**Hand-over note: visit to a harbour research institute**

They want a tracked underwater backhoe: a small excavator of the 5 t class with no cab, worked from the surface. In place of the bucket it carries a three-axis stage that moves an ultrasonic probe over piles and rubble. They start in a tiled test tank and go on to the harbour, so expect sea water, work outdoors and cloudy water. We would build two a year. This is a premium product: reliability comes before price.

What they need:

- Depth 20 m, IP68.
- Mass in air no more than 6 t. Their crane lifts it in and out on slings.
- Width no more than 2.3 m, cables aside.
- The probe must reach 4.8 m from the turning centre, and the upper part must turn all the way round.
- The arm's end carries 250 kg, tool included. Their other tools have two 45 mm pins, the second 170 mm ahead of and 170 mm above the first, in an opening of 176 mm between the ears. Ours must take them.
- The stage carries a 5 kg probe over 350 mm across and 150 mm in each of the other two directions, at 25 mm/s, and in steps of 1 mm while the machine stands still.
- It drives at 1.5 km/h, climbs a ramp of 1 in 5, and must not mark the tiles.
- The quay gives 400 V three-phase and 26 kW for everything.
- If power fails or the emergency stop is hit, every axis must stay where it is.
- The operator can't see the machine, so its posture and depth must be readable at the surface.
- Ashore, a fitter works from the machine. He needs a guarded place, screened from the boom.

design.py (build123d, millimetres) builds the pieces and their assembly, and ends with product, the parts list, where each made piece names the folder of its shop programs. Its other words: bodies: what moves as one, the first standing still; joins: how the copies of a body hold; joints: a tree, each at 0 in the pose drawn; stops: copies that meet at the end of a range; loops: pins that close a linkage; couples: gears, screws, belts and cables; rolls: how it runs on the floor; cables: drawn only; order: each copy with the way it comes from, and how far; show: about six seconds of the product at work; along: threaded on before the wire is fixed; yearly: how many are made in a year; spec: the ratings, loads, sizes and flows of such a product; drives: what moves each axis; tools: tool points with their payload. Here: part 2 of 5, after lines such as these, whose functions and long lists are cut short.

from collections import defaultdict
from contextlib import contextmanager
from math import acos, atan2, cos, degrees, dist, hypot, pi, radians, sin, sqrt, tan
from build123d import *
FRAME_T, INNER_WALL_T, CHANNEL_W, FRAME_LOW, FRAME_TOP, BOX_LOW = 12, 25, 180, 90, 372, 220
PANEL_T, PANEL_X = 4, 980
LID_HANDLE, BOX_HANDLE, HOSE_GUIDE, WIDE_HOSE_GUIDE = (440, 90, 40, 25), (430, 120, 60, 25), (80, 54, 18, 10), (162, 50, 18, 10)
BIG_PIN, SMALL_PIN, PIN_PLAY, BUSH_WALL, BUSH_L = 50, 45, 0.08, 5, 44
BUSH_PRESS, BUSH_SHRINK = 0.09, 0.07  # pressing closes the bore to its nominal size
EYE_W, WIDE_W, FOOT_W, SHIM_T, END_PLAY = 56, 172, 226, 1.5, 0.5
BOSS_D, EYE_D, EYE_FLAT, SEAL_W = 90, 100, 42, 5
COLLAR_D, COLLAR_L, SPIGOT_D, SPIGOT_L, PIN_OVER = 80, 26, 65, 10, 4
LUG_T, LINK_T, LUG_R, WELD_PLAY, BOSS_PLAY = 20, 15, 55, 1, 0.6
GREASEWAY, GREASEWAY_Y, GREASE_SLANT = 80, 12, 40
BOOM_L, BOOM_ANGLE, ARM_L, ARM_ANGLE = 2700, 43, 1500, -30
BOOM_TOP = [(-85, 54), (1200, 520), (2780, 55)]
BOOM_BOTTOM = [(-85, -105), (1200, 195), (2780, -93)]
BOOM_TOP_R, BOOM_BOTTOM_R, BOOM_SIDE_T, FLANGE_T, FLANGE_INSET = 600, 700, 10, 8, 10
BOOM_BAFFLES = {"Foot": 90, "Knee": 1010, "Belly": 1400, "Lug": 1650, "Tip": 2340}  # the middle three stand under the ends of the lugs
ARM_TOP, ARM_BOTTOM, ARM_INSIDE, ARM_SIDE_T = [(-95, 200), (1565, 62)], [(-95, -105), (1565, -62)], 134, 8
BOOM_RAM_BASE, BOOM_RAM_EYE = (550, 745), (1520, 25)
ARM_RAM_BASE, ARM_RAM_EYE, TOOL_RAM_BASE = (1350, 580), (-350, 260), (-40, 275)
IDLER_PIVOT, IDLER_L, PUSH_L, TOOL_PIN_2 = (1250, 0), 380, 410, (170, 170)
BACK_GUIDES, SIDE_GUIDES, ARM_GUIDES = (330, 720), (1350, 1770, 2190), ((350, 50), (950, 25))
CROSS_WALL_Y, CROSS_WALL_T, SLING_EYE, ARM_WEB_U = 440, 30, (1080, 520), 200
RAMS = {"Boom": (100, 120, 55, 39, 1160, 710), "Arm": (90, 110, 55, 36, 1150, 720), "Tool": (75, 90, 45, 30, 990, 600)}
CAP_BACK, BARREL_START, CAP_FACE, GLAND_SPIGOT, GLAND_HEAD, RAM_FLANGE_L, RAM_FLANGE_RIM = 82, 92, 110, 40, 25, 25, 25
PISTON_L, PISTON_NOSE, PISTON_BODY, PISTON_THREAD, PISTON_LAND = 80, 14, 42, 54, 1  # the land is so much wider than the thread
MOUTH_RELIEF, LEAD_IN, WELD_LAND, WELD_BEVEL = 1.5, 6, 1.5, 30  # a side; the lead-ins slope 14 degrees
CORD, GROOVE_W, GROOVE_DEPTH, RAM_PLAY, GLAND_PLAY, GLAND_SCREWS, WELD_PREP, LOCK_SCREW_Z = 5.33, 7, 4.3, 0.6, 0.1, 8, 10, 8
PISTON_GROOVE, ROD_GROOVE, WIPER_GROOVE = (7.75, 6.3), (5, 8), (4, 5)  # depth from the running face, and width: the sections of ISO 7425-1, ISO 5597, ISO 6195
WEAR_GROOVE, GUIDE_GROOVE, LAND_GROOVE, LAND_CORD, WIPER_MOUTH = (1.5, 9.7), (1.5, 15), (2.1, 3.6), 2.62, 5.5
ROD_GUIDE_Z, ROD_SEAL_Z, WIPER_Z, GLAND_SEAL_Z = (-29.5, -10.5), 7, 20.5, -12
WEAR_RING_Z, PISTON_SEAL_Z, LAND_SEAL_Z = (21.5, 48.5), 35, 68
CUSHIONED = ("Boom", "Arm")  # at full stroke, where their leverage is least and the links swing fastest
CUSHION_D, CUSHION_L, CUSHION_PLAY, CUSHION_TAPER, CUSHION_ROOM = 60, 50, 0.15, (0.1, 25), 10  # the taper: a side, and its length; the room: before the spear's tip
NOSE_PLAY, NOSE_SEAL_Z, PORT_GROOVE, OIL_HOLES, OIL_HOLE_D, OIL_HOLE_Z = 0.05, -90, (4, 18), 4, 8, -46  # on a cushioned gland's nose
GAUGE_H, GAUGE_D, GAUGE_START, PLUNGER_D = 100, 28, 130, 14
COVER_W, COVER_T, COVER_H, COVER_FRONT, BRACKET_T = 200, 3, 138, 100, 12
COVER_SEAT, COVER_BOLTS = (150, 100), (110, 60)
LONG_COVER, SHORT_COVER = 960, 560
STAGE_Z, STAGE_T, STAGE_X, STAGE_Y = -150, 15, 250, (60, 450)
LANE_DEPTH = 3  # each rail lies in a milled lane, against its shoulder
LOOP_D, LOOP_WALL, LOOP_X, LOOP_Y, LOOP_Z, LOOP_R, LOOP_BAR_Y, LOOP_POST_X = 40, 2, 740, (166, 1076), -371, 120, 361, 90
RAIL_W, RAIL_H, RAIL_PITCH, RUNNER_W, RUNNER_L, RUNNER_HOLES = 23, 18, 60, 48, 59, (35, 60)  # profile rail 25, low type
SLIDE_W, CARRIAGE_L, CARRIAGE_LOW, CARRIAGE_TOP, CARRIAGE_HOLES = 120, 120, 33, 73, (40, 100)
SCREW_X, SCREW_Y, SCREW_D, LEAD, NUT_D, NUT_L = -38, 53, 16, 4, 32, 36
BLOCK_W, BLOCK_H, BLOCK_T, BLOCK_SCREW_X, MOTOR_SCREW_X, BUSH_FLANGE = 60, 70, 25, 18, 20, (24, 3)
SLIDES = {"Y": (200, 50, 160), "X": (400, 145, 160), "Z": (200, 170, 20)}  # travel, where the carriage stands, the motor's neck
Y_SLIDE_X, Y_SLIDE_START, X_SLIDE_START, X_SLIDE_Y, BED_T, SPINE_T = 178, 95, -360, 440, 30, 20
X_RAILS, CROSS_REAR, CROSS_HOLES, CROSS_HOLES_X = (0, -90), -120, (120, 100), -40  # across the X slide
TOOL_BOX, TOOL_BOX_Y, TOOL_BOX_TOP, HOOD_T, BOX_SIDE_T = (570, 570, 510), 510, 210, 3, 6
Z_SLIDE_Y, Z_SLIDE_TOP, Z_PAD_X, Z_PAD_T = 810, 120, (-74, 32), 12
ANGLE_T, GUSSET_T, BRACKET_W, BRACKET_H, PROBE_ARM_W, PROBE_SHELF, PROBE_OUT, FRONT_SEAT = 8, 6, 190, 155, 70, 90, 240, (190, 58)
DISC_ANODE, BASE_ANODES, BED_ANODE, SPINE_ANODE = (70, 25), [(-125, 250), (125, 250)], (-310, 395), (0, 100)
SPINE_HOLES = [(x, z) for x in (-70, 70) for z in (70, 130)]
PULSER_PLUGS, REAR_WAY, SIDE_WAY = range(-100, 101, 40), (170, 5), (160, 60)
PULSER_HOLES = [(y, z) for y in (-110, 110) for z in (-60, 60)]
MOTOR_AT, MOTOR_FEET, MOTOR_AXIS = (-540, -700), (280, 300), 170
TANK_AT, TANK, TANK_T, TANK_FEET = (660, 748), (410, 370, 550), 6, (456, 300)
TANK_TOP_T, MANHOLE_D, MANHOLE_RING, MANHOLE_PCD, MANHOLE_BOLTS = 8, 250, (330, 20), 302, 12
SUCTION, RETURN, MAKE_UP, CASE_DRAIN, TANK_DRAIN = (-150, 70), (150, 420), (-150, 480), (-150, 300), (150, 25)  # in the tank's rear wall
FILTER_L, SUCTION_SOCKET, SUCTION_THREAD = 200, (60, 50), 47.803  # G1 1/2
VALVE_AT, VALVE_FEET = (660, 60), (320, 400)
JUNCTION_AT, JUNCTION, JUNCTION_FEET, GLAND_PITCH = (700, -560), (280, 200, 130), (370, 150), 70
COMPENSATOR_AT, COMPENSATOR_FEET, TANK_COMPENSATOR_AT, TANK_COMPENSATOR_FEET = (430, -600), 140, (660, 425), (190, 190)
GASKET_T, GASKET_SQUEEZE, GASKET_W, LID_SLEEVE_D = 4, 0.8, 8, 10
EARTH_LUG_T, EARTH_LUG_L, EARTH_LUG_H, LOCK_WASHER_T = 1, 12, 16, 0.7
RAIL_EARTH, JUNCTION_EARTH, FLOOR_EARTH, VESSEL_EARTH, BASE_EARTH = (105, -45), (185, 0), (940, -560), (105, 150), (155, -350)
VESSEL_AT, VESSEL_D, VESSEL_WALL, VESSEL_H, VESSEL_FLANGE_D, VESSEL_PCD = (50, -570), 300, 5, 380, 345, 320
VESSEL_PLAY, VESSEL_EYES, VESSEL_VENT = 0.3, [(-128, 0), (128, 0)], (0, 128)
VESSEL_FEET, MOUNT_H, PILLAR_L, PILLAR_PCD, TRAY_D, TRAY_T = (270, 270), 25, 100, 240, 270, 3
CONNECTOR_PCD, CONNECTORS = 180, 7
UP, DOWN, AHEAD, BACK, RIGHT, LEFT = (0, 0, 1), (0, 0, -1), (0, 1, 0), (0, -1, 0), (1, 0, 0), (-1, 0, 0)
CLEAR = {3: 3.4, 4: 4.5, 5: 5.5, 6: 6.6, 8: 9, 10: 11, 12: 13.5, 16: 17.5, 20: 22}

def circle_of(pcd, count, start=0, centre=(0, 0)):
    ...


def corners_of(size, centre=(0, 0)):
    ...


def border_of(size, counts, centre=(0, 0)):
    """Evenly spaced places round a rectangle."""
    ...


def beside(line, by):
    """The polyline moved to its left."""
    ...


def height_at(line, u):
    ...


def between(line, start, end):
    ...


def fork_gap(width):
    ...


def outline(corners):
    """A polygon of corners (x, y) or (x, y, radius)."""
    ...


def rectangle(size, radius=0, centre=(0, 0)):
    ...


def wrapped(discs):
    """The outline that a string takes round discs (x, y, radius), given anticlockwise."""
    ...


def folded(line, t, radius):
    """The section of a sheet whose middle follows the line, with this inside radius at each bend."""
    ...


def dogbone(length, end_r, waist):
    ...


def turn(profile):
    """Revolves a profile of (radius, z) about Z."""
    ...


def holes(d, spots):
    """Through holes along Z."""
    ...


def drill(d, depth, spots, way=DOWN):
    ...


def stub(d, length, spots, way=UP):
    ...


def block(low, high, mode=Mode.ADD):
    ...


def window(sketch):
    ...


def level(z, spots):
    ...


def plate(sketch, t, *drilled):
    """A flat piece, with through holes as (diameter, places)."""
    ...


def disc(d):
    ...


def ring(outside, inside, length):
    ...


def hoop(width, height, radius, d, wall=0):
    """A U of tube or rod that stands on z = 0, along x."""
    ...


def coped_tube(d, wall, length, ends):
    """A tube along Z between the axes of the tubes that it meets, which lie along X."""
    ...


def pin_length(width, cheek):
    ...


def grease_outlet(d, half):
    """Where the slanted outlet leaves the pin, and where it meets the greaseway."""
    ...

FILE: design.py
def pin(d, width, cheek, ends=(1,)):
    """A wide pin has a second outlet, which feeds the room between the bushes."""
    r, half = (d - PIN_PLAY) / 2, pin_length(width, cheek) / 2
    with BuildPart() as piece:
        turn([(0, -half), (r - 2, -half), (r, 3 - half), (r, half - 3), (r - 2, half), (0, half)])
        drill(10.5, d, [(-d / 2, 0, k * (half - PIN_OVER - COLLAR_L / 2)) for k in (-1, 1)], RIGHT)
        for k in ends:
            drill(9, GREASEWAY + 5, [(0, GREASEWAY_Y, k * half)], (0, 0, -k))
            drill(10, 12, [(0, GREASEWAY_Y, k * half)], (0, 0, -k))  # M10x1 for the grease nipple
            drill(5, d / 2 - GREASEWAY_Y, [(0, d / 2, k * (half - GREASEWAY))], BACK)
        if width > EYE_W:
            mouth, root = grease_outlet(d, half)
            drill(6, 2 * (mouth - root).length, [root], mouth - root)
    return piece.part


def make_boom_foot_pin():
    return pin(BIG_PIN, FOOT_W, LUG_T)


def make_boom_tip_pin():
    return pin(BIG_PIN, WIDE_W, 2 * BOOM_SIDE_T)


def make_cylinder_pin():
    return pin(BIG_PIN, EYE_W, LUG_T)


def make_tool_cylinder_pin():
    return pin(SMALL_PIN, EYE_W, LUG_T)


def make_tool_pin():
    return pin(SMALL_PIN, WIDE_W, LINK_T)


def make_elbow_pin():
    """It carries three bushes, and is greased from both ends."""
    return pin(SMALL_PIN, WIDE_W, LINK_T, (1, -1))


def collar(d):
    r, outer, spigot = d / 2, COLLAR_D / 2, SPIGOT_D / 2
    with BuildPart() as piece:
        turn([(r + 1, -SPIGOT_L), (spigot - 1, -SPIGOT_L), (spigot, 1 - SPIGOT_L), (spigot, 0), (outer, 0), (outer, COLLAR_L - 1), (outer - 1, COLLAR_L), (r + 1, COLLAR_L), (r, COLLAR_L - 1), (r, 1 - SPIGOT_L)])
        drill(10.5, COLLAR_D, [(-outer, 0, COLLAR_L / 2)], RIGHT)
    return piece.part


def make_collar_50():
    return collar(BIG_PIN)


def make_collar_45():
    return collar(SMALL_PIN)


def sleeve(outside, inside, length, lead=1):
    """A sleeve about its middle, with a lead-in on every edge."""
    half = [(inside / 2, length / 2 - lead), (inside / 2 + lead, length / 2), (outside / 2 - lead, length / 2), (outside / 2, length / 2 - lead)]
    with BuildPart() as piece:
        turn(half + [(r, -z) for r, z in half[::-1]])
    return piece.part


def make_bush_50():
    return sleeve(BIG_PIN + 2 * BUSH_WALL + BUSH_PRESS, BIG_PIN + BUSH_SHRINK, BUSH_L)


def make_bush_45():
    return sleeve(SMALL_PIN + 2 * BUSH_WALL + BUSH_PRESS, SMALL_PIN + BUSH_SHRINK, BUSH_L)


def make_boom_foot_boss():
    return sleeve(BOSS_D, BIG_PIN + 2 * BUSH_WALL, FOOT_W)


def make_arm_boss():
    return sleeve(BOSS_D, BIG_PIN + 2 * BUSH_WALL, WIDE_W)


def make_tool_boss():
    return sleeve(BOSS_D, SMALL_PIN + 2 * BUSH_WALL, WIDE_W)


def make_link_boss():
    return sleeve(BOSS_D, SMALL_PIN + 2 * BUSH_WALL, EYE_W)


def eye(d):
    with BuildPart() as piece:
        add(sleeve(EYE_D, d + 2 * BUSH_WALL, EYE_W))
        block((EYE_FLAT, -EYE_D, -EYE_W), (EYE_D, EYE_D, EYE_W), Mode.SUBTRACT)
    return piece.part


def make_eye_50():
    return eye(BIG_PIN)


def make_eye_45():
    return eye(SMALL_PIN)


def pin_seal(d):
    r = d / 2
    with BuildPart() as piece:
        turn([(r + 2, 0), (r + BUSH_WALL, 0), (r + BUSH_WALL, SEAL_W), (r - 0.2, SEAL_W), (r - 0.2, SEAL_W - 1)])
    return piece.part


def make_pin_seal_50():
    return pin_seal(BIG_PIN)


def make_pin_seal_45():
    return pin_seal(SMALL_PIN)


def make_shim_50():
    return ring(BOSS_D - 5, BIG_PIN + 0.5, SHIM_T)


def make_shim_45():
    return ring(BOSS_D - 5, SMALL_PIN + 0.5, SHIM_T)


def make_grease_nipple():
    with BuildPart() as piece:
        turn([(0, -6), (5, -6), (5, 0), (2.5, 0), (2.5, 8), (3.25, 9), (3.25, 11), (2, 12.5), (0, 12.5)])
        extrude(hexagon(11), 4)
    return piece.part


# ================================================================ Boom

BOOM_INSIDE = fork_gap(WIDE_W)
BOOM_TOP_MIDDLE, BOOM_BOTTOM_MIDDLE = beside(BOOM_TOP, -FLANGE_INSET - FLANGE_T / 2), beside(BOOM_BOTTOM, FLANGE_INSET + FLANGE_T / 2)


def boom_profile(inset, nose=None):
    top, bottom, ends = beside(BOOM_TOP, -inset), beside(BOOM_BOTTOM, inset), (nose,) if nose else ()
    return outline([(*bottom[0], *ends), (*bottom[1], BOOM_BOTTOM_R + inset), (*bottom[2], *ends), (*top[2], *ends), (*top[1], BOOM_TOP_R - inset), (*top[0], *ends)])


def boom_back(u):
    return height_at(beside(BOOM_TOP, -FLANGE_INSET), u)


BOOM_GUIDES = [(u, boom_back(u) - 55) for u in SIDE_GUIDES]


def seats(d, spots):
    """Holes for what is welded in. They have the play of a cut edge, and the piece lies against their rear side."""
    return d + BOSS_PLAY, [(u + BOSS_PLAY / 2, v) for u, v in spots]


def guide_holes(guides):
    return seats(HOSE_GUIDE[3], [(u, v + k * HOSE_GUIDE[0] / 2) for u, v in guides for k in (-1, 1)])


def make_boom_side():
    return plate(boom_profile(0, 65), BOOM_SIDE_T, guide_holes(BOOM_GUIDES), seats(BOSS_D, [(0, 0)]), (BIG_PIN + 2, [(BOOM_L, 0)]))


def make_boom_top():
    return plate(folded(between(BOOM_TOP_MIDDLE, -30, BOOM_L - 190), FLANGE_T, BOOM_TOP_R - FLANGE_INSET - FLANGE_T), BOOM_INSIDE)


def make_boom_bottom():
    return plate(folded(between(BOOM_BOTTOM_MIDDLE, -10, BOOM_L - 340), FLANGE_T, BOOM_BOTTOM_R + FLANGE_INSET), BOOM_INSIDE)


def baffle_span(name):
    """Its square edges touch the sloping flanges on one side, and leave a groove for the weld on the other."""
    faces = [BOOM_BAFFLES[name] + k * FLANGE_T / 2 for k in (-1, 1)]
    low = max(height_at(beside(BOOM_BOTTOM_MIDDLE, FLANGE_T / 2), u) for u in faces)
    high = min(height_at(beside(BOOM_TOP_MIDDLE, -FLANGE_T / 2), u) for u in faces)
    return round(low + 0.1, 1), round(high - 0.1, 1)


def baffle(width, low, high):
    """With a hole through which the box floods and drains."""
    return plate(rectangle((width, high - low), centre=(0, (low + high) / 2)), FLANGE_T, (40, [(0, (low + high) / 2)]))


def make_foot_baffle():
    return baffle(BOOM_INSIDE, *baffle_span("Foot"))


def make_knee_baffle():
    return baffle(BOOM_INSIDE, *baffle_span("Knee"))


def make_belly_baffle():
    return baffle(BOOM_INSIDE, *baffle_span("Belly"))


def make_lug_baffle():
    return baffle(BOOM_INSIDE, *baffle_span("Lug"))


def make_tip_baffle():
    return baffle(BOOM_INSIDE, *baffle_span("Tip"))


def make_boom_tip_doubler():
    return plate(wrapped([(BOOM_L, 0, 58), (BOOM_L - 330, 78, 50)]), BOOM_SIDE_T, (SPIGOT_D + WELD_PLAY, [(BOOM_L, 0)]))


def lug(discs, core, *drilled):
    """A lug whose foot is cut to the face that it stands on."""
    with BuildPart() as piece:
        extrude(wrapped(discs), LUG_T, dir=UP)
        window(core)
        for d, spots in drilled:
            holes(d, spots)
    return piece.part


def make_boom_knee_lug():
    u, v = ARM_RAM_BASE
    return lug([(u - 365, v - 200, 0), (u + 55, v - 200, 0), (u, v, LUG_R), (*SLING_EYE, 36)], boom_profile(FLANGE_INSET), (SPIGOT_D + WELD_PLAY, [ARM_RAM_BASE]), (21, [SLING_EYE]))


def make_boom_belly_lug():
    u, v = BOOM_RAM_EYE
    return lug([(u, v, LUG_R), (u + 170, v + 130, 0), (u - 135, v + 190, 0)], boom_profile(FLANGE_INSET), (SPIGOT_D + WELD_PLAY, [BOOM_RAM_EYE]))


# ================================================================ Arm and links

ARM_BACK_U = ARM_TOP[0][0] + FLANGE_INSET
ARM_TOP_MIDDLE, ARM_BOTTOM_MIDDLE = beside(ARM_TOP, -FLANGE_INSET - FLANGE_T / 2), beside(ARM_BOTTOM, FLANGE_INSET + FLANGE_T / 2)
ARM_TOP_PATH = [(ARM_BACK_U + FLANGE_T / 2, -60), *between(ARM_TOP_MIDDLE, ARM_BACK_U + FLANGE_T / 2, ARM_L - 55)]
ARM_BOTTOM_PATH = between(ARM_BOTTOM_MIDDLE, -50, ARM_L - 55)
ARM_CORNER_R = 30


def make_arm_side():
    edge = outline([(*ARM_BOTTOM[0], 50), (*ARM_BOTTOM[1], 58), (*ARM_TOP[1], 58), (*ARM_TOP[0], ARM_CORNER_R + FLANGE_T + FLANGE_INSET)])
    return plate(edge, ARM_SIDE_T, guide_holes(ARM_GUIDES), seats(BOSS_D, [(0, 0), IDLER_PIVOT, (ARM_L, 0)]))


def make_arm_top():
    return plate(folded(ARM_TOP_PATH, FLANGE_T, ARM_CORNER_R), ARM_INSIDE)


def make_arm_bottom():
    return plate(rectangle((dist(*ARM_BOTTOM_PATH), ARM_INSIDE)), FLANGE_T)


def make_arm_web():
    """Stands inside the arm under each head plate, and leads the cylinders' forces into the boss."""
    (back, corner, _), floor = beside(ARM_TOP_PATH, -FLANGE_T / 2), beside(ARM_BOTTOM_PATH, FLANGE_T / 2)
    roof = beside(ARM_TOP_MIDDLE, -FLANGE_T / 2)
    edge = outline([back, floor[0], (ARM_WEB_U, height_at(floor, ARM_WEB_U)), (ARM_WEB_U, height_at(roof, ARM_WEB_U)), (*corner, ARM_CORNER_R)])
    return plate(edge, FRAME_T, seats(BOSS_D, [(0, 0)]))


def make_arm_head_plate():
    back, corner, tip = beside(ARM_TOP_PATH, FLANGE_T / 2)
    core = outline([back, (tip[0], back[1]), tip, (*corner, ARM_CORNER_R + FLANGE_T)])
    return lug([(*ARM_RAM_EYE, LUG_R), (-60, -20, 0), (25, 120, 0), (*TOOL_RAM_BASE, LUG_R)], core, (SPIGOT_D + WELD_PLAY, [ARM_RAM_EYE, TOOL_RAM_BASE]))


def make_idler_link():
    return plate(dogbone(IDLER_L, 50, 60), LINK_T, (SPIGOT_D + WELD_PLAY, [(0, 0), (IDLER_L, 0)]))


def make_push_link_plate():
    return plate(dogbone(PUSH_L, 60, 64), LINK_T, seats(BOSS_D, [(0, 0), (PUSH_L, 0)]))


# ================================================================ Cylinders, inside


def piston_length(name):
    return PISTON_NOSE + PISTON_BODY + CUSHION_L if name in CUSHIONED else PISTON_L


def barrel_end(name):
    return CAP_FACE + piston_length(name) + RAMS[name][5] + CUSHION_ROOM * (name in CUSHIONED) + GLAND_SPIGOT


def ram_ports(name):
    return CAP_FACE + 9, barrel_end(name) - GLAND_SPIGOT - 9


def gland_screws(name):
    return circle_of(RAMS[name][1] + RAM_FLANGE_RIM, GLAND_SCREWS, 180 / GLAND_SCREWS)


def groove(r, z, floor, width=GROOVE_W):
    """A seal groove in a face of radius r, down to the radius of its floor, passed with z rising."""
    return [(r, z - width / 2), (floor, z - width / 2), (floor, z + width / 2), (r, z + width / 2)]


def weld_bevel(name):
    """The length of each flank of the V that joins cap and barrel; the cap's spigot backs its root."""
    bore, outside = RAMS[name][:2]
    return round(((outside - bore) / 2 - WELD_LAND) * tan(radians(WELD_BEVEL)))


def barrel(name):
    """Its mouth is relieved to beyond the port, so that the piston's seal meets no edge on its way in."""
    bore, outside = (v / 2 for v in RAMS[name][:2])
    end, mouth, relief = barrel_end(name), bore + MOUTH_RELIEF, ram_ports(name)[1] - 9
    with BuildPart() as piece:
        turn([(bore, BARREL_START), (bore + WELD_LAND, BARREL_START), (outside, BARREL_START + weld_bevel(name)), (outside, end),
              (mouth + MOUTH_RELIEF, end), (mouth, end - LEAD_IN), (mouth, relief), (bore, relief - LEAD_IN)])
        drill(16, outside, [(-outside, 0, z) for z in ram_ports(name)], RIGHT)
    return piece.part


def cap(name):
    bore, outside = (v / 2 for v in RAMS[name][:2])
    with BuildPart() as piece:
        turn([(0, EYE_FLAT), (25 - WELD_PREP, EYE_FLAT), (25, EYE_FLAT + WELD_PREP), (25, CAP_BACK), (outside - 2, CAP_BACK), (outside, CAP_BACK + 2), (outside, BARREL_START - weld_bevel(name)),
              (bore + WELD_LAND, BARREL_START), (bore - 0.2, BARREL_START), (bore - 0.2, CAP_FACE - 1), (bore - 1.2, CAP_FACE), (0, CAP_FACE)])
    return piece.part


def ram_flange(name):
    outside = RAMS[name][1]
    with BuildPart() as piece:
        add(sleeve(outside + 2 * RAM_FLANGE_RIM, outside + GLAND_PLAY, RAM_FLANGE_L))  # bored to suit its tube
        holes(10, gland_screws(name))
    return piece.part


def gland(name):
    """The rod runs on two guide rings. The shoulder before the wiper is open, and the wiper's lip stands out through it.
    A cushioned gland has a nose that seals beyond the port: the oil leaves through its bore, its oil holes and the groove under the port."""
    bore, outside, rod = RAMS[name][:3]
    spigot, inside, head, lip = (bore - GLAND_PLAY) / 2 + MOUTH_RELIEF, (rod + RAM_PLAY) / 2, outside / 2 + RAM_FLANGE_RIM, (rod + WIPER_MOUTH) / 2
    seats = [(z, GUIDE_GROOVE) for z in ROD_GUIDE_Z] + [(ROD_SEAL_Z, ROD_GROOVE), (WIPER_Z, WIPER_GROOVE)]
    *grooves, (_, shoulder) = [p for z, (depth, width) in seats for p in groove(inside, z, rod / 2 + depth, width)]
    r, cup, tip = (bore - NOSE_PLAY) / 2, CUSHION_D / 2, -GLAND_SPIGOT - CUSHION_ROOM - CUSHION_L
    neck, neck_z = bore / 2 - PORT_GROOVE[0], -GLAND_SPIGOT - PORT_GROOVE[1]
    nose = [(cup, -GLAND_SPIGOT), (cup, tip + 1), (cup + 1, tip), (r - 1, tip), (r, tip + 2), *groove(r, NOSE_SEAL_Z, r - GROOVE_DEPTH), (r, neck_z), (neck, neck_z), (neck, -GLAND_SPIGOT)]
    with BuildPart() as piece:
        turn([(inside + 1, -GLAND_SPIGOT), *(nose if name in CUSHIONED else []), (spigot - 1, -GLAND_SPIGOT), (spigot, 2 - GLAND_SPIGOT), *groove(spigot, GLAND_SEAL_Z, spigot - GROOVE_DEPTH), (spigot, 0), (head, 0), (head, GLAND_HEAD - 2),
              (head - 2, GLAND_HEAD), (lip + 0.5, GLAND_HEAD), (lip, GLAND_HEAD - 0.5), (lip, shoulder), *grooves[::-1], (inside, 1 - GLAND_SPIGOT)])
        holes(CLEAR[10], gland_screws(name))
        for x, y in circle_of(bore, OIL_HOLES, 45) if name in CUSHIONED else []:
            drill(OIL_HOLE_D, (bore - rod) / 2, [(x, y, OIL_HOLE_Z)], (-x, -y, 0))
    return piece.part


def piston_flats(name):
    return RAMS[name][0] - 25


def piston(name):
    """It runs on two wear rings, and an O-ring seals it on the rod's land. It is tightened by its flats to more than the cylinder's pull:
    950, 650 and 400 N m for boom, arm and tool. A cushioned piston ends in a tapered spear, which enters the gland's nose and throttles the oil."""
    bore, thread, length = RAMS[name][0], RAMS[name][3], piston_length(name)
    r, nose, land, end = (bore - RAM_PLAY) / 2, bore / 2 - 8, (thread + PISTON_LAND) / 2, PISTON_NOSE + PISTON_BODY
    seats = sorted([(PISTON_SEAL_Z, PISTON_GROOVE)] + [(z, WEAR_GROOVE) for z in WEAR_RING_Z])
    grooves = [p for z, (depth, width) in seats for p in groove(r, z, bore / 2 - depth, width)]
    front, spear, (drop, taper) = [(nose, end), (nose, length)], (CUSHION_D - CUSHION_PLAY) / 2, CUSHION_TAPER
    if name in CUSHIONED:
        front = [(spear, end), (spear, length - taper), (spear - drop, length - 1), (spear - drop - 0.5, length)]
    with BuildPart() as piece:
        turn([(thread / 2, 0), (nose, 0), (nose, PISTON_NOSE), (r - 0.5, PISTON_NOSE), (r, PISTON_NOSE + 1), *grooves, (r, end - 1), (r - 0.5, end), *front,
              (land + 0.5, length), (land, length - 1), *groove(land, LAND_SEAL_Z, land + LAND_GROOVE[0], LAND_GROOVE[1])[::-1], (land, PISTON_THREAD), (thread / 2, PISTON_THREAD)])
        for y in (piston_flats(name) / 2, -piston_flats(name) / 2 - 10):
            block((-nose, y, 0), (nose, y + 10, PISTON_NOSE), Mode.SUBTRACT)
        drill(6, nose - thread / 2 + 1, [(nose, 0, LOCK_SCREW_Z)], LEFT)
    return piece.part


def rod_length(name):
    return RAMS[name][4] - CAP_FACE - EYE_FLAT


ROD_THREAD_END = PISTON_THREAD - 4


def rod(name):
    r, thread, length = RAMS[name][2] / 2, RAMS[name][3] / 2, rod_length(name)
    land, shoulder = thread + (PISTON_LAND - 0.06) / 2, piston_length(name)
    with BuildPart() as piece:
        turn([(0, 3), (thread - 2, 3), (thread, 5), *groove(thread, ROD_THREAD_END + 2.5, thread - 1.5, 5), (land, ROD_THREAD_END + 7), (land, shoulder),
              (r - 1.5, shoulder), (r, shoulder + LEAD_IN), (r, length - WELD_PREP), (r - WELD_PREP, length), (0, length)])
    return piece.part


def gauge_saddle(name):
    with BuildPart() as piece:
        extrude(outline([(-28, 0), (28, 0), (24, GAUGE_H + 24, 12), (-24, GAUGE_H + 24, 12)]), BRACKET_T)
        holes(RAMS[name][1], [(0, 0)])
        holes(GAUGE_D + 0.3, [(0, GAUGE_H)])
        drill(6, 12, [(0, GAUGE_H + 24, BRACKET_T / 2)], BACK)
    return piece.part


def cover_bracket(d):
    half, top = COVER_SEAT[0] / 2, COVER_H - BRACKET_T
    right = [(d / 2 - 5, 0), (d / 2 - 5, 66, 8), (half, top - 20, 8), (half, top)]
    return plate(outline(right + [(-c[0], *c[1:]) for c in right[::-1]]), BRACKET_T, (d, [(0, 0)]), (CLEAR[10], [(0, GAUGE_H)]))


def make_cover_bracket_55():
    return cover_bracket(RAMS["Arm"][2])


def make_cover_bracket_45():
    return cover_bracket(RAMS["Tool"][2])


def make_cover_seat():
    return plate(rectangle(COVER_SEAT, 6), BRACKET_T, (8, corners_of(COVER_BOLTS)))


def cover(length):
    """A channel that runs back from z = 0, and is screwed down on its seat there."""
    t, half, top = COVER_T, (COVER_W - COVER_T) / 2, COVER_H + COVER_T / 2
    with BuildPart() as piece:
        extrude(folded([(-half, top - 35), (-half, top), (half, top), (half, top - 35)], t, t + 1), length, dir=DOWN)
        drill(CLEAR[8], t, [(x, COVER_H, z) for x, z in corners_of(COVER_BOLTS, (0, -COVER_SEAT[1] / 2))], AHEAD)
    return piece.part


def make_long_cover():
    return cover(LONG_COVER)


def make_short_cover():
    return cover(SHORT_COVER)


def gauge_body(name):
    end = barrel_end(name) - GLAND_SPIGOT
    with BuildPart() as piece:
        stub(GAUGE_D, end - GAUGE_START, [(0, 0, GAUGE_START)])
        stub(14, 20, [(0, 0, GAUGE_START)], DOWN)
        drill(PLUNGER_D + 0.1, end - GAUGE_START - 3, [(0, 0, end)])
    return piece.part


def gauge_plunger(name):
    with BuildPart() as piece:
        stub(PLUNGER_D, RAMS[name][4] - COVER_FRONT - BRACKET_T - GAUGE_START - 5, [(0, 0, 0)], DOWN)
        stub(10, 28, [(0, 0, 0)])
    return piece.part


def port(thread, core, outside, spigot):
    """Weld-on port, ISO 228 thread."""
    with BuildPart() as piece:
        turn([(spigot / 2 - 3, -4), (spigot / 2 - 0.2, -4), (spigot / 2 - 0.2, 0), (outside / 2, 0), (outside / 2, 29), (outside / 2 - 1, 30), (spigot / 2 - 3, 30)])
        drill(core, 21, [(0, 0, 30)])
        drill(thread, 16, [(0, 0, 30)])
    return piece.part


def make_cylinder_port():
    return port(20.955, 19.25, 30, 16)  # G1/2


def make_tank_port():
    return port(33.249, 31, 45, 31)  # G1


def o_ring(bore, cord=CORD):
    with BuildPart() as piece:
        Torus((bore + cord) / 2, cord / 2)
    return piece.part


def gland_seal_bore(bore):
    return round(bore + 2 * MOUTH_RELIEF - GLAND_PLAY - 2 * GROOVE_DEPTH, 1)


def cushion_seal_bore(bore):
    return round(bore - 2 * GROOVE_DEPTH - 0.1, 1)


def wear_ring(bore):
    """A length of fabric guide strip, which is wrapped into its groove; its gap is left out."""
    depth, width = WEAR_GROOVE
    return sleeve(bore - 0.08, bore - 2 * depth, width - 0.2, 0.3)


def rod_guide(d):
    depth, width = GUIDE_GROOVE
    return sleeve(d + 2 * depth, d + 0.08, width - 0.2, 0.3)


def piston_seal(bore):
    """A slide ring on its rubber energiser, drawn before it is squeezed."""
    r, root = bore / 2, bore / 2 - PISTON_GROOVE[0]
    half = [(root, 1.8), (r - 2.5, 1.8), (r - 2.5, 3), (r, 3), (r + 1, 1.5)]
    with BuildPart() as piece:
        turn(half + [(x, -z) for x, z in half[::-1]])
    return piece.part


def rod_seal(d):
    """A U-cup whose lips face the oil, at -z."""
    r, floor, end = d / 2, d / 2 + ROD_GROOVE[0], ROD_GROOVE[1] / 2 - 0.2
    with BuildPart() as piece:
        turn([(r + 0.2, end), (r - 0.4, 1 - end), (r + 0.4, -end), (r + 1.8, -end), (r + 2.5, 0), (floor - 1.8, -end), (floor - 0.4, -end), (floor + 0.4, 1 - end), (floor - 0.2, end)])
    return piece.part


def wiper(d):
    r, floor = d / 2, d / 2 + WIPER_GROOVE[0]
    with BuildPart() as piece:
        turn([(r + 1, -2.3), (floor, -2.3), (floor, 2.3), (r + 2.4, 2.3), (r + 0.4, 5.5), (r - 0.5, 5.5), (r + 1, 1)])
    return piece.part


def make_boom_barrel():
    return barrel("Boom")


def make_boom_cap():
    return cap("Boom")


def make_boom_flange():
    return ram_flange("Boom")


def make_boom_gland():
    return gland("Boom")


def make_boom_piston():
    return piston("Boom")


def make_boom_rod():
    return rod("Boom")


def make_boom_gauge_saddle():
    return gauge_saddle("Boom")


def make_arm_barrel():
    return barrel("Arm")


def make_arm_cap():
    return cap("Arm")


def make_arm_flange():
    return ram_flange("Arm")


def make_arm_gland():
    return gland("Arm")


def make_arm_piston():
    return piston("Arm")


def make_arm_rod():
    return rod("Arm")


def make_arm_gauge_saddle():
    return gauge_saddle("Arm")


def make_tool_barrel():
    return barrel("Tool")


def make_tool_cap():
    return cap("Tool")


def make_tool_flange():
    return ram_flange("Tool")


def make_tool_gland():
    return gland("Tool")


def make_tool_piston():
    return piston("Tool")


def make_tool_rod():
    return rod("Tool")


def make_tool_gauge_saddle():
    return gauge_saddle("Tool")


# ================================================================ Stage

Y_CARRIAGE = Y_SLIDE_START + SLIDES["Y"][1] + CARRIAGE_L / 2
BED_Z = STAGE_Z - LANE_DEPTH + CARRIAGE_TOP
BOX_X = X_SLIDE_START + SLIDES["X"][1] + CARRIAGE_L / 2
BRACKET_Z = BED_Z + BED_T - LANE_DEPTH + CARRIAGE_TOP
Y_LANE = (Y_SLIDE_X - RAIL_W / 2, STAGE_X)
X_LANE = (X_SLIDE_Y + X_RAILS[1] - RAIL_W / 2, X_SLIDE_Y + RAIL_W / 2)
Z_LANE = (Z_PAD_X[0], RAIL_W / 2)


def slide_span(axis):
    return SLIDES[axis][0] + CARRIAGE_L


def block_screws(axis):
    """Places on a slide's bed, across and along its travel."""
    return corners_of((2 * BLOCK_SCREW_X, slide_span(axis) + BLOCK_T), (SCREW_X, slide_span(axis) / 2))


def rail_screws(axis):
    span = slide_span(axis)
    gaps = (span - 20) // RAIL_PITCH
    return [span / 2 + RAIL_PITCH * (k - gaps / 2) for k in range(gaps + 1)]


def make_tool_ear():
    return plate(wrapped([(0, 0, LUG_R), (130, STAGE_Z, 0), (270, STAGE_Z, 0), (*TOOL_PIN_2, LUG_R)]), LINK_T, (SPIGOT_D + WELD_PLAY, [(0, 0), TOOL_PIN_2]))


def make_stage_base():
    """Both lanes are milled in one set-up, after the ears and posts are welded on."""
    rear, front = STAGE_Y
    right = [(112, rear + 55, 10), (112, rear, 5), (STAGE_X, rear, 10), (STAGE_X, front, 10)]
    with BuildPart() as piece:
        extrude(outline(right + [(-c[0], *c[1:]) for c in right[::-1]]), STAGE_T, dir=UP)
        for low, high in (Y_LANE, (-Y_LANE[1], -Y_LANE[0])):
            block((low, rear, STAGE_T - LANE_DEPTH), (high, front, STAGE_T), Mode.SUBTRACT)
        holes(CLEAR[8], [(Y_SLIDE_X - x, Y_SLIDE_START + y) for x, y in block_screws("Y")])
        holes(CLEAR[6], [(k * Y_SLIDE_X, Y_SLIDE_START + y) for k in (-1, 1) for y in rail_screws("Y")])
        holes(8, BASE_ANODES)
        holes(110, [(0, 230)])
        holes(25, [(-LOOP_POST_X, LOOP_BAR_Y), (LOOP_POST_X, LOOP_BAR_Y)])
    return piece.part


def make_tool_loop():
    return hoop(2 * LOOP_X, LOOP_Y[1] - LOOP_Y[0], LOOP_R, LOOP_D, LOOP_WALL)


def make_loop_bar():
    return coped_tube(LOOP_D, LOOP_WALL, 2 * LOOP_X, (0, 2 * LOOP_X))


def make_loop_post():
    return coped_tube(LOOP_D, LOOP_WALL, STAGE_Z - STAGE_T - LOOP_Z, (0,))


def make_slide_block():
    """Its bed is y = 0, and the carriage meets its face at z = 0."""
    motor_screws = [(k * MOTOR_SCREW_X, SCREW_Y) for k in (-1, 1)]
    with BuildPart() as piece:
        block((-BLOCK_W / 2, 0, -BLOCK_T), (BLOCK_W / 2, BLOCK_H, 0))
        holes(SCREW_D + 2, [(0, SCREW_Y)])
        drill(BUSH_FLANGE[0] + 0.5, BUSH_FLANGE[1], [(0, SCREW_Y, 0)])
        holes(CLEAR[6], motor_screws)
        drill(11, 7, level(0, motor_screws))
        drill(8, 18, [(k * BLOCK_SCREW_X, 0, -BLOCK_T / 2) for k in (-1, 1)], AHEAD)
    return piece.part


def carriage_taps(axis):
    return corners_of(CROSS_HOLES, (CROSS_HOLES_X, 0)) if axis == "X" else corners_of(CARRIAGE_HOLES)


def runner_screws(axis):
    return [p for x in (X_RAILS if axis == "X" else (0,)) for p in corners_of(RUNNER_HOLES, (x, 0))]


def carriage(axis, left):
    half, thick = CARRIAGE_L / 2, CARRIAGE_TOP - CARRIAGE_LOW
    on_top = lambda spots: [(x, CARRIAGE_TOP, z) for x, z in spots]
    with BuildPart() as piece:
        block((left, CARRIAGE_LOW, -half), (SLIDE_W / 2, CARRIAGE_TOP, half))
        holes(SCREW_D + 2, [(SCREW_X, SCREW_Y)])
        drill(NUT_D, thick, on_top([(SCREW_X, 0)]), BACK)
        drill(CLEAR[6], thick, on_top(runner_screws(axis)), BACK)
        drill(11, 7, on_top(runner_screws(axis)), BACK)
        drill(8, 18, on_top(carriage_taps(axis)), BACK)
    return piece.part


def make_carriage():
    return carriage("Y", -SLIDE_W / 2)


def make_cross_carriage():
    """It spans both X rails, which take the box's overhang as a couple."""
    return carriage("X", CROSS_REAR)


def rail_section(play=0):
    side, top = RAIL_W / 2 + play, RAIL_H + play
    right = [(side, 0), (side, 9), (side - 3, 11), (side - 3, 13), (side, 15), (side, top)]
    return outline(right + [(-x, y) for x, y in right[::-1]])


def rail(axis):
    with BuildPart() as piece:
        extrude(rail_section(), slide_span(axis), dir=UP)
        drill(6, 12, [(0, 0, z) for z in rail_screws(axis)], AHEAD)
    return piece.part


RUNNER_TAPS = [(k * RUNNER_HOLES[0] / 2, CARRIAGE_LOW, 0) for k in (-1, 1)]


def rail_block():
    with BuildPart() as piece:
        block((-RUNNER_W / 2, 7, -RUNNER_L / 2), (RUNNER_W / 2, CARRIAGE_LOW, RUNNER_L / 2))
        window(rail_section(0.05))
        drill(6, 9, RUNNER_TAPS, BACK)
    return piece.part


def make_short_rail():
    return rail("Y")


def make_short_rail_block():
    return rail_block()


def make_long_rail():
    return rail("X")


def make_long_rail_block():
    return rail_block()


def make_screw_bush():
    """Its flange is shut in between the block and the lead screw's shoulder."""
    r, (flange_d, flange_t) = SCREW_D / 2 + 1, BUSH_FLANGE
    with BuildPart() as piece:
        turn([(6.05, 0), (flange_d / 2, 0), (flange_d / 2, flange_t), (r, flange_t), (r, 20), (6.05, 20)])
    return piece.part


def make_lead_nut():
    """A barrel nut: it bears on its bore in the carriage both ways, and finds its own height."""
    r, half = (NUT_D - 0.1) / 2, NUT_L / 2
    with BuildPart() as piece:
        turn([(0, -half), (r - 1, -half), (r, 1 - half), (r, half - 1), (r - 1, half), (0, half)])
        drill(SCREW_D, NUT_D, [(-NUT_D / 2, 0, 0)], RIGHT)  # Tr16x4
    return piece.part

def stage_motor(axis, size):
    """Its flange lies on z = 0, and its neck and case run to -z."""
    neck = SLIDES[axis][2]
    with BuildPart() as piece:
        extrude(rectangle((56, 32), 12), 12, dir=DOWN)
        stub(28 if size else 60, neck if size else neck + 110, [(0, 0, -12 * (not size))], DOWN)
        if size:
            extrude(Pos(0, 0, -neck) * rectangle(size[:2], 10), size[2], dir=DOWN)
        drill(12.1, neck + 60, [(0, 0, 0)])
        drill(6, 12 + 2 * (not size), [(k * MOTOR_SCREW_X, 0, 0) for k in (-1, 1)])
    return piece.part


def lead_screw(axis):
    end = BLOCK_T + slide_span(axis)
    with BuildPart() as piece:
        stub(12, SLIDES[axis][2] + 59.5 + end + 22, [(0, 0, -SLIDES[axis][2] - 59.5)])
        stub(SCREW_D, end - 1, [(0, 0, 0.5)])
    return piece.part


def make_y_motor():
    return stage_motor("Y", (86, 86, 100))


def make_x_motor():
    return stage_motor("X", (120, 80, 150))


def make_z_motor():
    return stage_motor("Z", None)


def make_y_screw():
    return lead_screw("Y")


def make_x_screw():
    return lead_screw("X")


def make_z_screw():
    return lead_screw("Z")


BED_HOLES = [p for k in (-1, 1) for p in corners_of(CARRIAGE_HOLES, (k * Y_SLIDE_X, Y_CARRIAGE))]


def make_cross_bed():
    left, rear, front = X_SLIDE_START - BLOCK_T, X_SLIDE_Y + CROSS_REAR, X_SLIDE_Y + SLIDE_W / 2
    inner, outer, tail = Y_SLIDE_X - SLIDE_W / 2, Y_SLIDE_X + SLIDE_W / 2, Y_CARRIAGE - CARRIAGE_L / 2
    edge = outline([(left, front, 5), (left, rear, 5), (-outer, rear, 40), (-outer, tail, 8), (-inner, tail, 8), (-inner, rear, 12),
                    (inner, rear, 12), (inner, tail, 8), (outer, tail, 8), (outer, front, 8)])
    with BuildPart() as piece:
        extrude(edge, BED_T, dir=UP)
        block((left, X_LANE[0], BED_T - LANE_DEPTH), (outer, X_LANE[1], BED_T), Mode.SUBTRACT)
        holes(CLEAR[8], BED_HOLES + [(X_SLIDE_START + z, X_SLIDE_Y + x) for x, z in block_screws("X")])
        holes(CLEAR[6], [(X_SLIDE_START + z, X_SLIDE_Y + x) for x in X_RAILS for z in rail_screws("X")])
        holes(8, [BED_ANODE])
    return piece.part


BRACKET_REACH = TOOL_BOX_Y - X_SLIDE_Y


def make_box_bracket():
    t, reach = ANGLE_T, BRACKET_REACH
    with BuildPart() as piece:
        extrude(Plane.YZ * folded([(CROSS_REAR + 5, t / 2), (reach - t / 2, t / 2), (reach - t / 2, BRACKET_H)], t, 12), BRACKET_W / 2, both=True)
        holes(CLEAR[8], [(x, y) for y, x in carriage_taps("X")])
        drill(CLEAR[8], t, [(x, reach, z) for x, z in SPINE_HOLES], BACK)
    return piece.part


def make_bracket_gusset():
    rear, reach = CROSS_REAR + 5, BRACKET_REACH
    return plate(outline([(rear, 0), (reach, 0, 12 + ANGLE_T), (reach, BRACKET_H), (reach - 20, BRACKET_H, 5), (rear, 20, 5)]), GUSSET_T)


def make_box_hood():
    """Rear, top and front of the box, from the middle of its rear face at the height of the bracket's foot."""
    (width, depth, height), top, t = TOOL_BOX, TOOL_BOX_TOP - BRACKET_Z, HOOD_T
    with BuildPart() as piece:
        extrude(Plane.YZ * folded([(t / 2, top - height), (t / 2, top - t / 2), (depth - t / 2, top - t / 2), (depth - t / 2, top - height)], t, 4), width / 2, both=True)
        drill(CLEAR[8], t, [(x, 0, z) for x, z in SPINE_HOLES], AHEAD)
        drill(50, t, [(REAR_WAY[0], 0, REAR_WAY[1])], AHEAD)  # cable way
        holes(8.5, [(150, 110), (150, 290)])  # vents
    return piece.part


def box_side(*drilled):
    (_, depth, height), top = TOOL_BOX, TOOL_BOX_TOP - BRACKET_Z
    return plate(outline([(HOOD_T, top - height), (depth - HOOD_T, top - height), (depth - HOOD_T, top - HOOD_T, 5), (HOOD_T, top - HOOD_T, 5)]), BOX_SIDE_T, *drilled)


PULSER_AT = (220, 0)


def make_box_left_side():
    return box_side((CLEAR[8], [(PULSER_AT[0] + y, PULSER_AT[1] + z) for y, z in PULSER_HOLES]))


def make_box_right_side():
    y, top = Z_SLIDE_Y - TOOL_BOX_Y, Z_SLIDE_TOP - BRACKET_Z
    return box_side((CLEAR[8], [(y + x, top - z) for x, z in block_screws("Z")]), (CLEAR[6], [(y, top - z) for z in rail_screws("Z")]), (32, [SIDE_WAY]))


Z_PAD_VENTS = [(Z_PAD_X[1] - 10, z) for z in (40, 280)]


def make_z_pad():
    """Lies on the box's side, with the Z slide running down its y. Its lane is milled after the box is welded."""
    ends = (-BLOCK_T - 5, slide_span("Z") + BLOCK_T + 5)
    with BuildPart() as piece:
        block((Z_PAD_X[0], -ends[1], 0), (Z_PAD_X[1], -ends[0], Z_PAD_T))
        block((Z_LANE[0], -ends[1], Z_PAD_T - LANE_DEPTH), (Z_LANE[1], -ends[0], Z_PAD_T), Mode.SUBTRACT)
        holes(CLEAR[8], [(x, -z) for x, z in block_screws("Z")])
        holes(CLEAR[6], [(x, -z) for x, z in [(0, z) for z in rail_screws("Z")] + Z_PAD_VENTS])
    return piece.part


def grommet(hole, wall):
    r = hole / 2
    with BuildPart() as piece:
        turn([(r - 4, -3), (r + 2, -3), (r + 2, 0), (r, 0), (r, wall), (r + 4, wall), (r + 4, wall + 3), (r - 4, wall + 3)])
    return piece.part


def make_rear_grommet():
    return grommet(50, HOOD_T)


def make_side_grommet():
    return grommet(32, BOX_SIDE_T)


def make_tube_plug():
    """Open in the middle, so that the loop floods."""
    r = LOOP_D / 2
    with BuildPart() as piece:
        turn([(4, -15), (r - LOOP_WALL - 1, -15), (r - LOOP_WALL + 0.5, -12), (r - LOOP_WALL + 0.5, 0), (r, 0), (r, 5, 3), (4, 5)])
    return piece.part


def make_box_spine():
    return plate(rectangle((TOOL_BOX[0] - 2 * BOX_SIDE_T, 120), centre=(0, 100)), SPINE_T, (8, SPINE_HOLES + [SPINE_ANODE]))


def make_box_handle():
    return hoop(*BOX_HANDLE)


def make_probe_arm():
    """Stands on its carriage's face, y = 0, and reaches out along +y."""
    t = ANGLE_T
    with BuildPart() as piece:
        extrude(Plane.YZ * folded([(t / 2, -62), (t / 2, PROBE_SHELF), (PROBE_OUT + 35, PROBE_SHELF)], t, 12), PROBE_ARM_W / 2, both=True)
        drill(CLEAR[8], t, [(x, 0, z) for x, z in corners_of(CARRIAGE_HOLES)], AHEAD)
        holes(CLEAR[20], [(0, PROBE_OUT)])
    return piece.part


def make_probe_gusset():
    """Two make a channel of the probe arm. The hole is a second seat, in which the probe faces a pile; its cable leaves by the other gusset's."""
    tip, foot = PROBE_OUT + 35, PROBE_SHELF + ANGLE_T / 2
    return plate(outline([(0, -62), (20, -62, 5), (tip, foot - 35, 5), (tip, foot), (0, foot, 12 + ANGLE_T)]), GUSSET_T, (CLEAR[20], [FRONT_SEAT]))


def make_probe():
    with BuildPart() as piece:
        turn([(0, -45), (6, -45), (6, -32), (10, -32), (10, 0), (20, 0), (20, 70), (25, 78), (25, 100), (0, 100)])
    return piece.part


def make_pulser():
    with BuildPart() as piece:
        extrude(rectangle((260, 160), 20), 100)
        stub(24, 25, [(x, 0, 100) for x in PULSER_PLUGS])
        drill(8, 20, level(0, PULSER_HOLES), UP)
    return piece.part


# ================================================================ Hydraulic power

PUMP_FACE, PUMP_SPIGOT, PUMP_BOLT_X = 270, 101.6, 73  # SAE J744 B, two bolts
PUMP_INLET, PUMP_OUTLET, PUMP_TOP_PORTS = 110, 175, (60, 120, 180)  # on top: case drain in and out, load sense


def make_pump_motor():
    with BuildPart() as piece:
        stub(290, 460, [(0, -240, MOTOR_AXIS)], AHEAD)
        stub(200, 50, [(0, PUMP_FACE, MOTOR_AXIS)], BACK)
        block((-70, -190, 0), (70, 190, 60))
        extrude(rectangle((MOTOR_FEET[0] + 70, MOTOR_FEET[1] + 60), 15), 18)
        block((-60, -200, 300), (60, -80, 365))
        stub(44, 30, [(60, -140, 338)], RIGHT)
        drill(CLEAR[12], 18, level(18, corners_of(MOTOR_FEET)))
        drill(PUMP_SPIGOT + 0.05, 50, [(0, PUMP_FACE, MOTOR_AXIS)], BACK)
        drill(12, 26, [(k * PUMP_BOLT_X, PUMP_FACE, MOTOR_AXIS) for k in (-1, 1)], BACK)
    return piece.part


def make_pump():
    with BuildPart() as piece:
        extrude(wrapped([(-PUMP_BOLT_X, 0, 16), (0, 0, 62), (PUMP_BOLT_X, 0, 16), (0, 0, 62)]), 18, dir=UP)
        stub(PUMP_SPIGOT, 10, [(0, 0, 0)], DOWN)
        stub(22, 45, [(0, 0, 0)], DOWN)
        extrude(Pos(0, 0, 18) * rectangle((112, 150), 30), 190, dir=UP)
        stub(60, 30, [(56, 0, PUMP_INLET)], RIGHT)
        stub(46, 30, [(56, 0, PUMP_OUTLET)], RIGHT)
        stub(20, 20, [(0, -75, z) for z in PUMP_TOP_PORTS], BACK)
        holes(CLEAR[12], [(-PUMP_BOLT_X, 0), (PUMP_BOLT_X, 0)])
    return piece.part


VALVE_SECTIONS = [-210 + 60 * k for k in range(7)]  # inlet, slew, left track, right track, boom, arm, tool
VALVE_PORT_X, VALVE_TOP, VALVE_PILOTS = (-85, -25), 170, [(-100, -238, 55), (-40, -238, 110)]  # brake release, load sense


def make_main_valve():
    with BuildPart() as piece:
        extrude(rectangle((VALVE_FEET[0] + 40, VALVE_FEET[1] + 80), 12), 18)
        for y in [*VALVE_SECTIONS, 210]:
            block((-125, y - 28, 18), (15, y + 28, VALVE_TOP - 25))
        extrude(Pos(75, 0, 18) * rectangle((120, 380), 20), 150)
        stub(32, 25, [(x, y, VALVE_TOP - 25) for x in VALVE_PORT_X for y in VALVE_SECTIONS])
        stub(30, 30, [(75, -140, 168)])
        stub(18, 20, VALVE_PILOTS, BACK)
        holes(CLEAR[10], corners_of(VALVE_FEET))
    return piece.part


def make_compensator():
    with BuildPart() as piece:
        extrude(rectangle((110, COMPENSATOR_FEET + 30), 15), 12)
        turn([(0, 0), (52, 0), (52, 250), (40, 270), (12, 270), (12, 300), (0, 300)])
        holes(CLEAR[10], [(0, -COMPENSATOR_FEET / 2), (0, COMPENSATOR_FEET / 2)])
    return piece.part


def make_tank_compensator():
    with BuildPart() as piece:
        extrude(rectangle((TANK_COMPENSATOR_FEET[0] + 36, TANK_COMPENSATOR_FEET[1] + 36), 18), 12)
        turn([(0, 0), (100, 0), (100, 400), (80, 420), (18, 420), (18, 440), (0, 440)])
        holes(CLEAR[10], corners_of(TANK_COMPENSATOR_FEET))
    return piece.part


def make_return_filter():
    with BuildPart() as piece:
        turn([(0, -14), (33.249 / 2, -14), (33.249 / 2, 0), (20, 0), (20, 20), (45, 28), (45, FILTER_L - 30), (20, FILTER_L - 22), (20, FILTER_L), (0, FILTER_L)])
        extrude(hexagon(41), 14)
    return piece.part


def half_wall(size, t):
    """Two walls of a welded box; a second copy, turned, closes it."""
    x, y = (size[0] - t) / 2, (size[1] - t) / 2
    return folded([(t / 2 - x, -y), (x, -y), (x, y + t / 2)], t, t + 2)


def make_tank_front_wall():
    return plate(half_wall(TANK, TANK_T), TANK[2])


def make_tank_rear_wall():
    with BuildPart() as piece:
        extrude(half_wall(TANK, TANK_T), TANK[2], dir=UP)
        socket, (seat,) = seats(SUCTION_SOCKET[0], [SUCTION])
        for d, (x, z) in ((socket, seat), (31, RETURN), (31, MAKE_UP), (16, CASE_DRAIN), (16, TANK_DRAIN)):
            drill(d, TANK_T, [(x, -TANK[1] / 2, z)], AHEAD)
    return piece.part


def screw_plug(d, length, flats):
    with BuildPart() as piece:
        extrude(hexagon(flats), length / 2 + 2)
        stub(d, length, [(0, 0, 0)], DOWN)
    return piece.part


def make_filler_plug():
    return screw_plug(33.249, 12, 41)


def make_tank_plug():
    return screw_plug(20.955, 12, 27)


def make_drain_plug():
    return screw_plug(10, 8, 14)


def make_bleed_screw():
    return screw_plug(10, 10, 14)


def make_hose_nipple():
    with BuildPart() as piece:
        add(screw_plug(10, 8, 14))
        stub(8, 24, [(0, 0, 0)])
        holes(4, [(0, 0)])
    return piece.part


def make_tank_bottom():
    return plate(rectangle((TANK_FEET[0] + 32, TANK[1] + 24), 12), FRAME_T, (CLEAR[10], corners_of(TANK_FEET)))


def make_tank_top():
    return plate(rectangle((TANK[0] + 16, TANK[1] + 16), 10), TANK_TOP_T, (MANHOLE_D + 10, [(0, 0)]))


MANHOLE_SCREWS = circle_of(MANHOLE_PCD, MANHOLE_BOLTS)
MANHOLE_RECESS = MANHOLE_D + 2 * GASKET_W + 8


def make_manhole_ring():
    """The tank is cleaned through it. The cover seats on its rim, which sets the gasket's squeeze."""
    (d, h), inside, recess = MANHOLE_RING, MANHOLE_D / 2, MANHOLE_RECESS / 2
    with BuildPart() as piece:
        turn([(inside, 0), (d / 2, 0), (d / 2, h - 1), (d / 2 - 1, h), (recess, h), (recess, h - GASKET_T + GASKET_SQUEEZE), (inside, h - GASKET_T + GASKET_SQUEEZE)])
        drill(8, 14, level(h, MANHOLE_SCREWS))
    return piece.part


def make_manhole_gasket():
    return ring(MANHOLE_RECESS, MANHOLE_RECESS - 2 * GASKET_W, GASKET_T)


def make_manhole_cover():
    return plate(disc(MANHOLE_RING[0]), TANK_TOP_T, (CLEAR[8], MANHOLE_SCREWS), (31, [(0, 0)]))


def make_suction_socket():
    """Threaded through: the strainer goes in from inside the tank, and the hose from outside."""
    d, length = SUCTION_SOCKET
    with BuildPart() as piece:
        turn([(SUCTION_THREAD / 2, 0), (d / 2 - 1, 0), (d / 2, 1), (d / 2, length - 1), (d / 2 - 1, length), (SUCTION_THREAD / 2, length)])
    return piece.part


def make_suction_strainer():
    with BuildPart() as piece:
        turn([(20, -18), (SUCTION_THREAD / 2, -18), (SUCTION_THREAD / 2, 0), (28, 0), (28, 15), (43, 15), (43, 145), (0, 145), (0, 140), (20, 140)])
        extrude(hexagon(60) - disc(40), 15)
    return piece.part


# ================================================================ Junction box and vessel

JUNCTION_RIM = (JUNCTION[0] + 50, JUNCTION[1] + 50)
JUNCTION_SCREWS = border_of((JUNCTION[0] + 24, JUNCTION[1] + 24), (3, 2))
GLANDS = [(k * GLAND_PITCH, -JUNCTION[1] / 2, 60) for k in (-1, 0, 1)]
TERMINAL_HOLES, OIL_WAY, BLEED_AT = [(-100, 0), (100, 0)], (JUNCTION[0] / 2, 0, 30), (-100, -60)


def make_junction_wall():
    with BuildPart() as piece:
        extrude(half_wall(JUNCTION, PANEL_T), JUNCTION[2], dir=UP)
        drill(32, PANEL_T, GLANDS, AHEAD)  # M32x1.5
        drill(10, PANEL_T, [OIL_WAY], LEFT)  # M10x1, to fill and to drain
    return piece.part


def make_junction_bottom():
    return plate(rectangle((JUNCTION_FEET[0] + 36, JUNCTION[1] + 24), 12), FRAME_T, (CLEAR[10], corners_of(JUNCTION_FEET)), (6, [JUNCTION_EARTH]))


def make_terminal_rail():
    return plate(rectangle((230, 76), 4, (0, -18)), FRAME_T, (6, TERMINAL_HOLES + [RAIL_EARTH]))


def junction_frame(t, screw_d):
    with BuildPart() as piece:
        extrude(rectangle(JUNCTION_RIM, 12), t)
        window(rectangle((JUNCTION[0] - 24, JUNCTION[1] - 24), 12))
        holes(screw_d, JUNCTION_SCREWS)
    return piece.part


def make_junction_flange():
    return junction_frame(FRAME_T, 6)


def make_junction_gasket():
    """It lies inside the ring of sleeves, which centre it."""
    size = [side + 24 - LID_SLEEVE_D - 1 for side in JUNCTION[:2]]
    with BuildPart() as piece:
        extrude(rectangle(size, 12), GASKET_T)
        window(rectangle([side - 2 * GASKET_W for side in size], 4))
    return piece.part


def make_lid_sleeve():
    """Sawn to suit the lid's thickness: it sets the gasket's squeeze, and keeps the screw's force off the acrylic."""
    return ring(LID_SLEEVE_D, 7, FRAME_T + GASKET_T - GASKET_SQUEEZE)


def make_junction_clamp():
    return junction_frame(PANEL_T, CLEAR[6])


def make_junction_lid():
    """The box is filled from below until oil comes out at the bleed screw, M10x1."""
    return plate(rectangle(JUNCTION_RIM, 12), FRAME_T, (LID_SLEEVE_D + 2, JUNCTION_SCREWS), (10, [BLEED_AT]))


def make_terminal_block():
    with BuildPart() as piece:
        extrude(rectangle((220, 44), 4), 18)
        for k in range(-3, 4):
            block((24 * k - 11, -22, 18), (24 * k + 11, 22, 72))
        holes(CLEAR[6], TERMINAL_HOLES)
    return piece.part


def cable_gland(cable_d):
    with BuildPart() as piece:
        turn([(0, -10), (16, -10), (16, 0), (19, 0), (19, 30), (15, 38), (0, 38)])
        extrude(hexagon(36), 8)
        holes(cable_d, [(0, 0)])
    return piece.part


def make_cable_gland_25():
    return cable_gland(25)


def make_cable_gland_16():
    return cable_gland(16)


def make_gland_nut():
    return plate(hexagon(36), 5, (32, [(0, 0)]))


def make_earth_lug():
    """Its crimp barrel stands up beside the screw, at +y."""
    with BuildPart() as piece:
        extrude(wrapped([(0, 0, 6), (0, EARTH_LUG_L, 3.5)]), EARTH_LUG_T, dir=UP)
        stub(7, EARTH_LUG_H, [(0, EARTH_LUG_L, 0)])
        holes(6.4, [(0, 0)])
    return piece.part


def make_lock_washer():
    return ring(11, 6.4, LOCK_WASHER_T)  # its teeth are left out


VESSEL_BORE, VESSEL_FLANGE_H, VESSEL_LID_T, VESSEL_SEALS = VESSEL_D - 2 * VESSEL_WALL, 35, 18, (-19, -9)
VESSEL_SEAL_BORE = round(VESSEL_BORE - VESSEL_PLAY - 2 * GROOVE_DEPTH, 1)
CONNECTOR_SPOTS = circle_of(CONNECTOR_PCD, CONNECTORS, -40)
PILLARS = circle_of(PILLAR_PCD, 4)


def make_vessel_tube():
    return ring(VESSEL_D, VESSEL_BORE, VESSEL_H)


def make_vessel_bottom():
    with BuildPart() as piece:
        extrude(rectangle((VESSEL_FEET[0] + 50, VESSEL_FEET[1] + 50), 25), LUG_T)
        holes(CLEAR[10], corners_of(VESSEL_FEET))
        drill(6, 12, level(LUG_T, PILLARS))
        holes(6, [VESSEL_EARTH])
    return piece.part


def make_vessel_flange():
    """Its bore is finished after it is welded to the tube."""
    inside, outside, h = VESSEL_BORE / 2, VESSEL_FLANGE_D / 2, VESSEL_FLANGE_H
    with BuildPart() as piece:
        turn([(inside, 0), (outside - 1, 0), (outside, 1), (outside, h - 1), (outside - 1, h), (inside + 1.3, h), (inside, h - 5)])
        holes(8, circle_of(VESSEL_PCD, 8))
    return piece.part


def make_vessel_lid():
    """Its bolts are long enough to draw it in over the seals. In the four tapped holes between them they jack it out, once the vent plug is open."""
    r, outside, t = (VESSEL_BORE - VESSEL_PLAY) / 2, VESSEL_FLANGE_D / 2, VESSEL_LID_T
    with BuildPart() as piece:
        turn([(0, -28), (r - 1, -28), (r, -26), *[p for z in VESSEL_SEALS for p in groove(r, z, r - GROOVE_DEPTH)], (r, 0), (outside, 0), (outside, t - 2), (outside - 2, t), (0, t)])
        holes(CLEAR[8], circle_of(VESSEL_PCD, 8))
        holes(8, circle_of(VESSEL_PCD, 4, 22.5))
        holes(16, CONNECTOR_SPOTS + [(0, 0)])
        drill(10, 20, level(t, VESSEL_EYES))
        holes(9, [VESSEL_VENT])
        drill(10, 12, [(*VESSEL_VENT, t)])  # M10x1
    return piece.part


def make_vessel_seal():
    return o_ring(VESSEL_SEAL_BORE)
